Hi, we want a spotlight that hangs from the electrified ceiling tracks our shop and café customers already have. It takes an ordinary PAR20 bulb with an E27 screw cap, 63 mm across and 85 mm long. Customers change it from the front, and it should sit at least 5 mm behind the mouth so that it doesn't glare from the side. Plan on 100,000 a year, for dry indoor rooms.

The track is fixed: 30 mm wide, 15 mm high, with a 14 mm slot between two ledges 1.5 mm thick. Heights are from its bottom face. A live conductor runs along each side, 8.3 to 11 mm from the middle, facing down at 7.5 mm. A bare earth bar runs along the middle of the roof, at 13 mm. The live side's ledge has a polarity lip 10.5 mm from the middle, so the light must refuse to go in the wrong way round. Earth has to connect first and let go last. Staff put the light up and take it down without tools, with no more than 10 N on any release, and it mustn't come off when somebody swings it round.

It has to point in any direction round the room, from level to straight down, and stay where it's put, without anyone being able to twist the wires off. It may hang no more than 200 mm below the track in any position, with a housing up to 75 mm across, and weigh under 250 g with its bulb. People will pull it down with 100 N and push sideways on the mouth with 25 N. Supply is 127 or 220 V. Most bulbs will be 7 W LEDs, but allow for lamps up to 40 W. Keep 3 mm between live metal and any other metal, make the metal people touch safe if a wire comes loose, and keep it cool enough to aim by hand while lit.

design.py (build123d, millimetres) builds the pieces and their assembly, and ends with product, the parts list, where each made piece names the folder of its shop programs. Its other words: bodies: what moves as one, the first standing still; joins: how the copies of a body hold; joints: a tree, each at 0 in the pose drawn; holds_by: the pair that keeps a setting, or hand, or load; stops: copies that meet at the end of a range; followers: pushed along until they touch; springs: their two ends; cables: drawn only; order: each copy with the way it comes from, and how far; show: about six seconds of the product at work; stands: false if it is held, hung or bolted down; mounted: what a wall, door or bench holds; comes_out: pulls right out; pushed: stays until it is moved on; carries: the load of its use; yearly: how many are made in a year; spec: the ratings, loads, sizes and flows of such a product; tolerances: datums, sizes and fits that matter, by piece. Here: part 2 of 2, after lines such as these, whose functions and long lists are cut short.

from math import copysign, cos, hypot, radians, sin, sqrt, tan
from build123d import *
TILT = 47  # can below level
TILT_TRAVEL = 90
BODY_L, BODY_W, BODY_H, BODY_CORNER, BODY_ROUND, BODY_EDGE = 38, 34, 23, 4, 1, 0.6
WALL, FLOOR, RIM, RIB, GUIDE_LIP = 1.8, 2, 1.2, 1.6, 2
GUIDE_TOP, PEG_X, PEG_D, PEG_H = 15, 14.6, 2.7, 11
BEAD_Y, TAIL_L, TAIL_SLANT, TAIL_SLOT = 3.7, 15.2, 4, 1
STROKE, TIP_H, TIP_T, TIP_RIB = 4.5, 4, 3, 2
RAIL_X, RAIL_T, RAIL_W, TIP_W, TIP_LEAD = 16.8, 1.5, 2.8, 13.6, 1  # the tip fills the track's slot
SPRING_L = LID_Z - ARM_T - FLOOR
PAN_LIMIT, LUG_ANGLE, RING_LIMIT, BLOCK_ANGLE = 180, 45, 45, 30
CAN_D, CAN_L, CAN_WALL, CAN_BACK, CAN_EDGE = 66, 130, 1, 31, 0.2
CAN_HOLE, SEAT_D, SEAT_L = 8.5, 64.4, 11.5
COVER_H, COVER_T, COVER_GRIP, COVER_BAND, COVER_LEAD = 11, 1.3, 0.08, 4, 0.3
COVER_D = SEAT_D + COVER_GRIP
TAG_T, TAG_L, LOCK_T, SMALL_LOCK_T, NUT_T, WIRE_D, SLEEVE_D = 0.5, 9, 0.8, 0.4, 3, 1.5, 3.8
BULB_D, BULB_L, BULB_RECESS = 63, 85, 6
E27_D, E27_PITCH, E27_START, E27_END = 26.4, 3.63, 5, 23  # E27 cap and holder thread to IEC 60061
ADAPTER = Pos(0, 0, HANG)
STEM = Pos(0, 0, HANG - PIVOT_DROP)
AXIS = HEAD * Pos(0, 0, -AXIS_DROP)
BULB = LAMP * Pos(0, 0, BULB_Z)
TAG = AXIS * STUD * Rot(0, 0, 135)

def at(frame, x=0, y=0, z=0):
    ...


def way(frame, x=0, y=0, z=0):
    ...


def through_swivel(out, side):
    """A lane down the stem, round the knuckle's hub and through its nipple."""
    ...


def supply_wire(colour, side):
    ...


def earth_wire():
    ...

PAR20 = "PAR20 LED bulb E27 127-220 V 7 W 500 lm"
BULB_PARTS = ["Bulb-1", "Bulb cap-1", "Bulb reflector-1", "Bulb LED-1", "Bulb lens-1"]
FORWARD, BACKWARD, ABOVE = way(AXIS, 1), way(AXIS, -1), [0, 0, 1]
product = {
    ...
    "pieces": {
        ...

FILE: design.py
        "Bulb LED": {"bought": PAR20, "material": "PC", "finish": "#d9bfae plastic", "grams": 1},
        "Bulb lens": {"bought": PAR20, "material": "PC", "finish": "clear", "grams": 2},
    },

    "bodies": {
        "adapter": ["Adapter body-1", "Lid-1"],
        "latch": ["Latch-1"],
        "ring": ["Stop ring-1"],
        "stem": ["Stem-1", "Stop washer-1", "Pan wave spring-1", "Stem nut-1", "Tilt disc spring-1", "Wire bush-1"],
        "head": ["Knuckle-1", "Pivot screw-1", "Can-1", "Front grip-1", "Saddle washer-1", "Toothed washer-1", "Knuckle nut-1", "Earth tag-1", "Small lock washer-1", "Earth screw-1",
                 "Rear cover-1", "Lamp holder-1", "Holder screw-1", "Holder screw-2"],
        "bulb": BULB_PARTS,
    },
    # The screw's glue is a medium threadlocker, which bears some 1.5 N m against the 0.1 that the disc spring drags on the screw's head.
    # The grip's is silicone on 225 mm2 of ribs, which bears some 200 N
    "joins": [["Rear cover-1", "Can-1", "press"], ["Wire bush-1", "Stem-1", "press"], ["Contact cap-1", "Lid-1", "press"],
              ["Pivot screw-1", "Knuckle-1", "glue"], ["Front grip-1", "Can-1", "glue"]],
    # Skirt and seat are held evenly about their sizes, so that every cover is tight in its can
    "tolerances": {
        "Rear cover": {"features": [{"at": [COVER_D / 2, 0, (COVER_BAND + COVER_H) / 2], "size": "js8"}]},
        "Can": {"features": [{"at": [SEAT_D / 2, 0, SEAT_L / 2 - CAN_BACK], "size": "JS8"}]},
    },
    "joints": [
        {"name": "pan", "type": "hinge", "on": "adapter", "moves": "stem", "at": at(ADAPTER), "axis": ABOVE, "range": [-PAN_LIMIT, PAN_LIMIT],
         "holds_by": ["Stop washer-1", "Adapter body-1"]},
        {"name": "ring", "type": "hinge", "on": "adapter", "moves": "ring", "at": at(ADAPTER, z=FLOOR), "axis": ABOVE, "range": [-RING_LIMIT, RING_LIMIT]},
        {"name": "tilt", "type": "hinge", "on": "stem", "moves": "head", "at": at(STEM), "axis": [0, 1, 0], "range": [-TILT, TILT_TRAVEL - TILT],
         "holds_by": ["Knuckle-1", "Stem-1"]},
        {"name": "latch", "type": "slide", "on": "adapter", "moves": "latch", "at": at(ADAPTER, RAIL_X, 0, BODY_H / 2), "axis": ABOVE, "range": [-STROKE, 0]},
        {"name": "relamp", "type": "screw", "on": "head", "moves": "bulb", "at": at(BULB), "axis": FORWARD, "pitch": E27_PITCH, "range": [0, 5 * 360], "comes_out": True},
    ],
    "followers": [{"joint": "ring", "between": ["Stop ring-1", "Stop washer-1"], "pushed": True}],
    # The pan's stop is a chain: washer on ring, and ring on body
    "stops": [
        *[{"joint": "pan", "at": end, "between": ["Stop ring-1", "Adapter body-1"]} for end in (-PAN_LIMIT, PAN_LIMIT)],
        *[{"joint": "ring", "at": end, "between": ["Stop ring-1", "Adapter body-1"]} for end in (-RING_LIMIT, RING_LIMIT)],
        *[{"joint": "tilt", "at": end, "between": ["Knuckle-1", "Stem-1"]} for end in (-TILT, TILT_TRAVEL - TILT)],
        {"joint": "latch", "at": 0, "between": ["Latch-1", "Lid-1"]},
        {"joint": "latch", "at": -STROKE, "between": ["Latch-1", "Adapter body-1"]},
    ],
    "springs": [{"copy": "Latch spring-1", "from": ["adapter", at(ADAPTER, PEG_X, 0, FLOOR)], "to": ["latch", at(ADAPTER, PEG_X, 0, FLOOR + SPRING_L)]}],
    "cables": [
        supply_wire("brown", 1),
        supply_wire("blue", -1),
        earth_wire(),
        {"d": SLEEVE_D, "finish": "black plastic", "through": through_swivel(0, 0)},  # no conductor: a glass braid sleeve over the three wires
    ],

    # The sleeved wires are threaded through knuckle and stem and hang out of the can's open rear, where tag and holder are wired;
    # their other ends are soldered to the track head and laid in the notched rib before it goes on
    "order": [
        {"put": ["Can-1"]},
        {"put": ["Front grip-1"], "from": FORWARD, "travel": 40},
        {"put": ["Saddle washer-1"], "from": BACKWARD, "travel": 45},
        {"put": ["Knuckle-1"], "from": way(AXIS, z=1), "travel": 20},
        {"put": ["Toothed washer-1"], "path": [way(AXIS, z=-8), way(AXIS, -45)]},
        {"put": ["Knuckle nut-1"], "path": [way(AXIS, z=-8), way(AXIS, -45)]},  # tightened with a ring spanner from the open rear
        {"put": ["Earth tag-1"], "from": BACKWARD, "travel": 45},
        {"put": ["Small lock washer-1"], "from": BACKWARD, "travel": 45},
        {"put": ["Earth screw-1"], "from": way(TAG, z=1), "travel": 45},
        {"group": "back", "steps": [
            {"put": ["Rear cover-1"]},
            {"put": ["Lamp holder-1"], "from": FORWARD, "travel": 20},
            {"put": ["Holder screw-1", "Holder screw-2"], "from": BACKWARD, "travel": 30}]},
        {"put": ["@back"], "from": BACKWARD, "travel": 70},
        {"put": ["Stem-1"], "from": ABOVE, "travel": 25},
        {"put": ["Tilt disc spring-1"], "from": [0, 1, 0], "travel": 10},
        {"put": ["Pivot screw-1"], "from": [0, 1, 0], "travel": 20},
        {"put": ["Adapter body-1"], "from": ABOVE, "travel": 25},
        {"put": ["Stop ring-1"], "from": ABOVE, "travel": 30},
        {"put": ["Stop washer-1"], "from": ABOVE, "travel": 30},
        {"put": ["Pan wave spring-1"], "from": ABOVE, "travel": 30},
        {"put": ["Stem nut-1"], "from": ABOVE, "travel": 30},
        {"put": ["Wire bush-1"], "from": ABOVE, "travel": 25},
        {"put": ["Latch spring-1"], "from": ABOVE, "travel": 30},
        {"put": ["Latch-1"], "from": ABOVE, "travel": 30},
        {"group": "track head", "steps": [
            {"put": ["Lid-1"]},
            *[{"put": [name], "from": way(Rot(slant, 0, 0), z=1), "travel": 20} for name, slant in (("Contact-1", -TAIL_SLANT), ("Contact-2", TAIL_SLANT))],
            {"put": ["Contact cap-1"], "from": ABOVE, "travel": 10},
            {"put": ["Earth contact-1"], "from": ABOVE, "travel": 25},
            {"put": ["Adapter screw-3"], "from": ABOVE, "travel": 25}]},
        {"put": ["@track head"], "from": ABOVE, "travel": 20},
        {"put": ["Adapter screw-1", "Adapter screw-2"], "from": ABOVE, "travel": 25},
        {"put": BULB_PARTS, "from": FORWARD, "travel": 100},
    ],
    "show": [
        {"move": {"latch": -STROKE}, "seconds": 0.5},
        {"move": {"latch": 0}, "seconds": 0.4},
        {"light": True, "seconds": 0.6},
        {"move": {"tilt": -TILT}, "seconds": 1},
        {"move": {"pan": -100, "tilt": TILT_TRAVEL - TILT}, "seconds": 1.5},
        {"move": {"pan": 80, "tilt": -15}, "seconds": 1.5},
        {"move": {"pan": 0, "tilt": 0}, "seconds": 1},
    ],
    "carries": [{"on": ["Stem-1"], "newtons": 100}],
    "stands": False,
    # It hangs by its wings in an earthed track, which covers the contacts and whose breaker is the fuse; latch down, a quarter turn frees it
    "mounted": ["Lid-1"],
    # Rated 127 to 220 V for lamps to 40 W; the bulb drawn takes 7. A hand pushes the mouth with 25 N, which makes 2.5 N m at the stops
    "spec": {"volts": 220, "watts": 40, "ip": 20, "grams": 229, "loads": [
        *[{"joint": joint, "newton_metres": 2.5} for joint in ("tilt", "pan")],
        {"on": "Can-1", "newtons": 25, "way": [0, 1, 0], "at": at(AXIS, CAN_L - CAN_BACK - BULB_RECESS, -CAN_D / 2)}]},
}
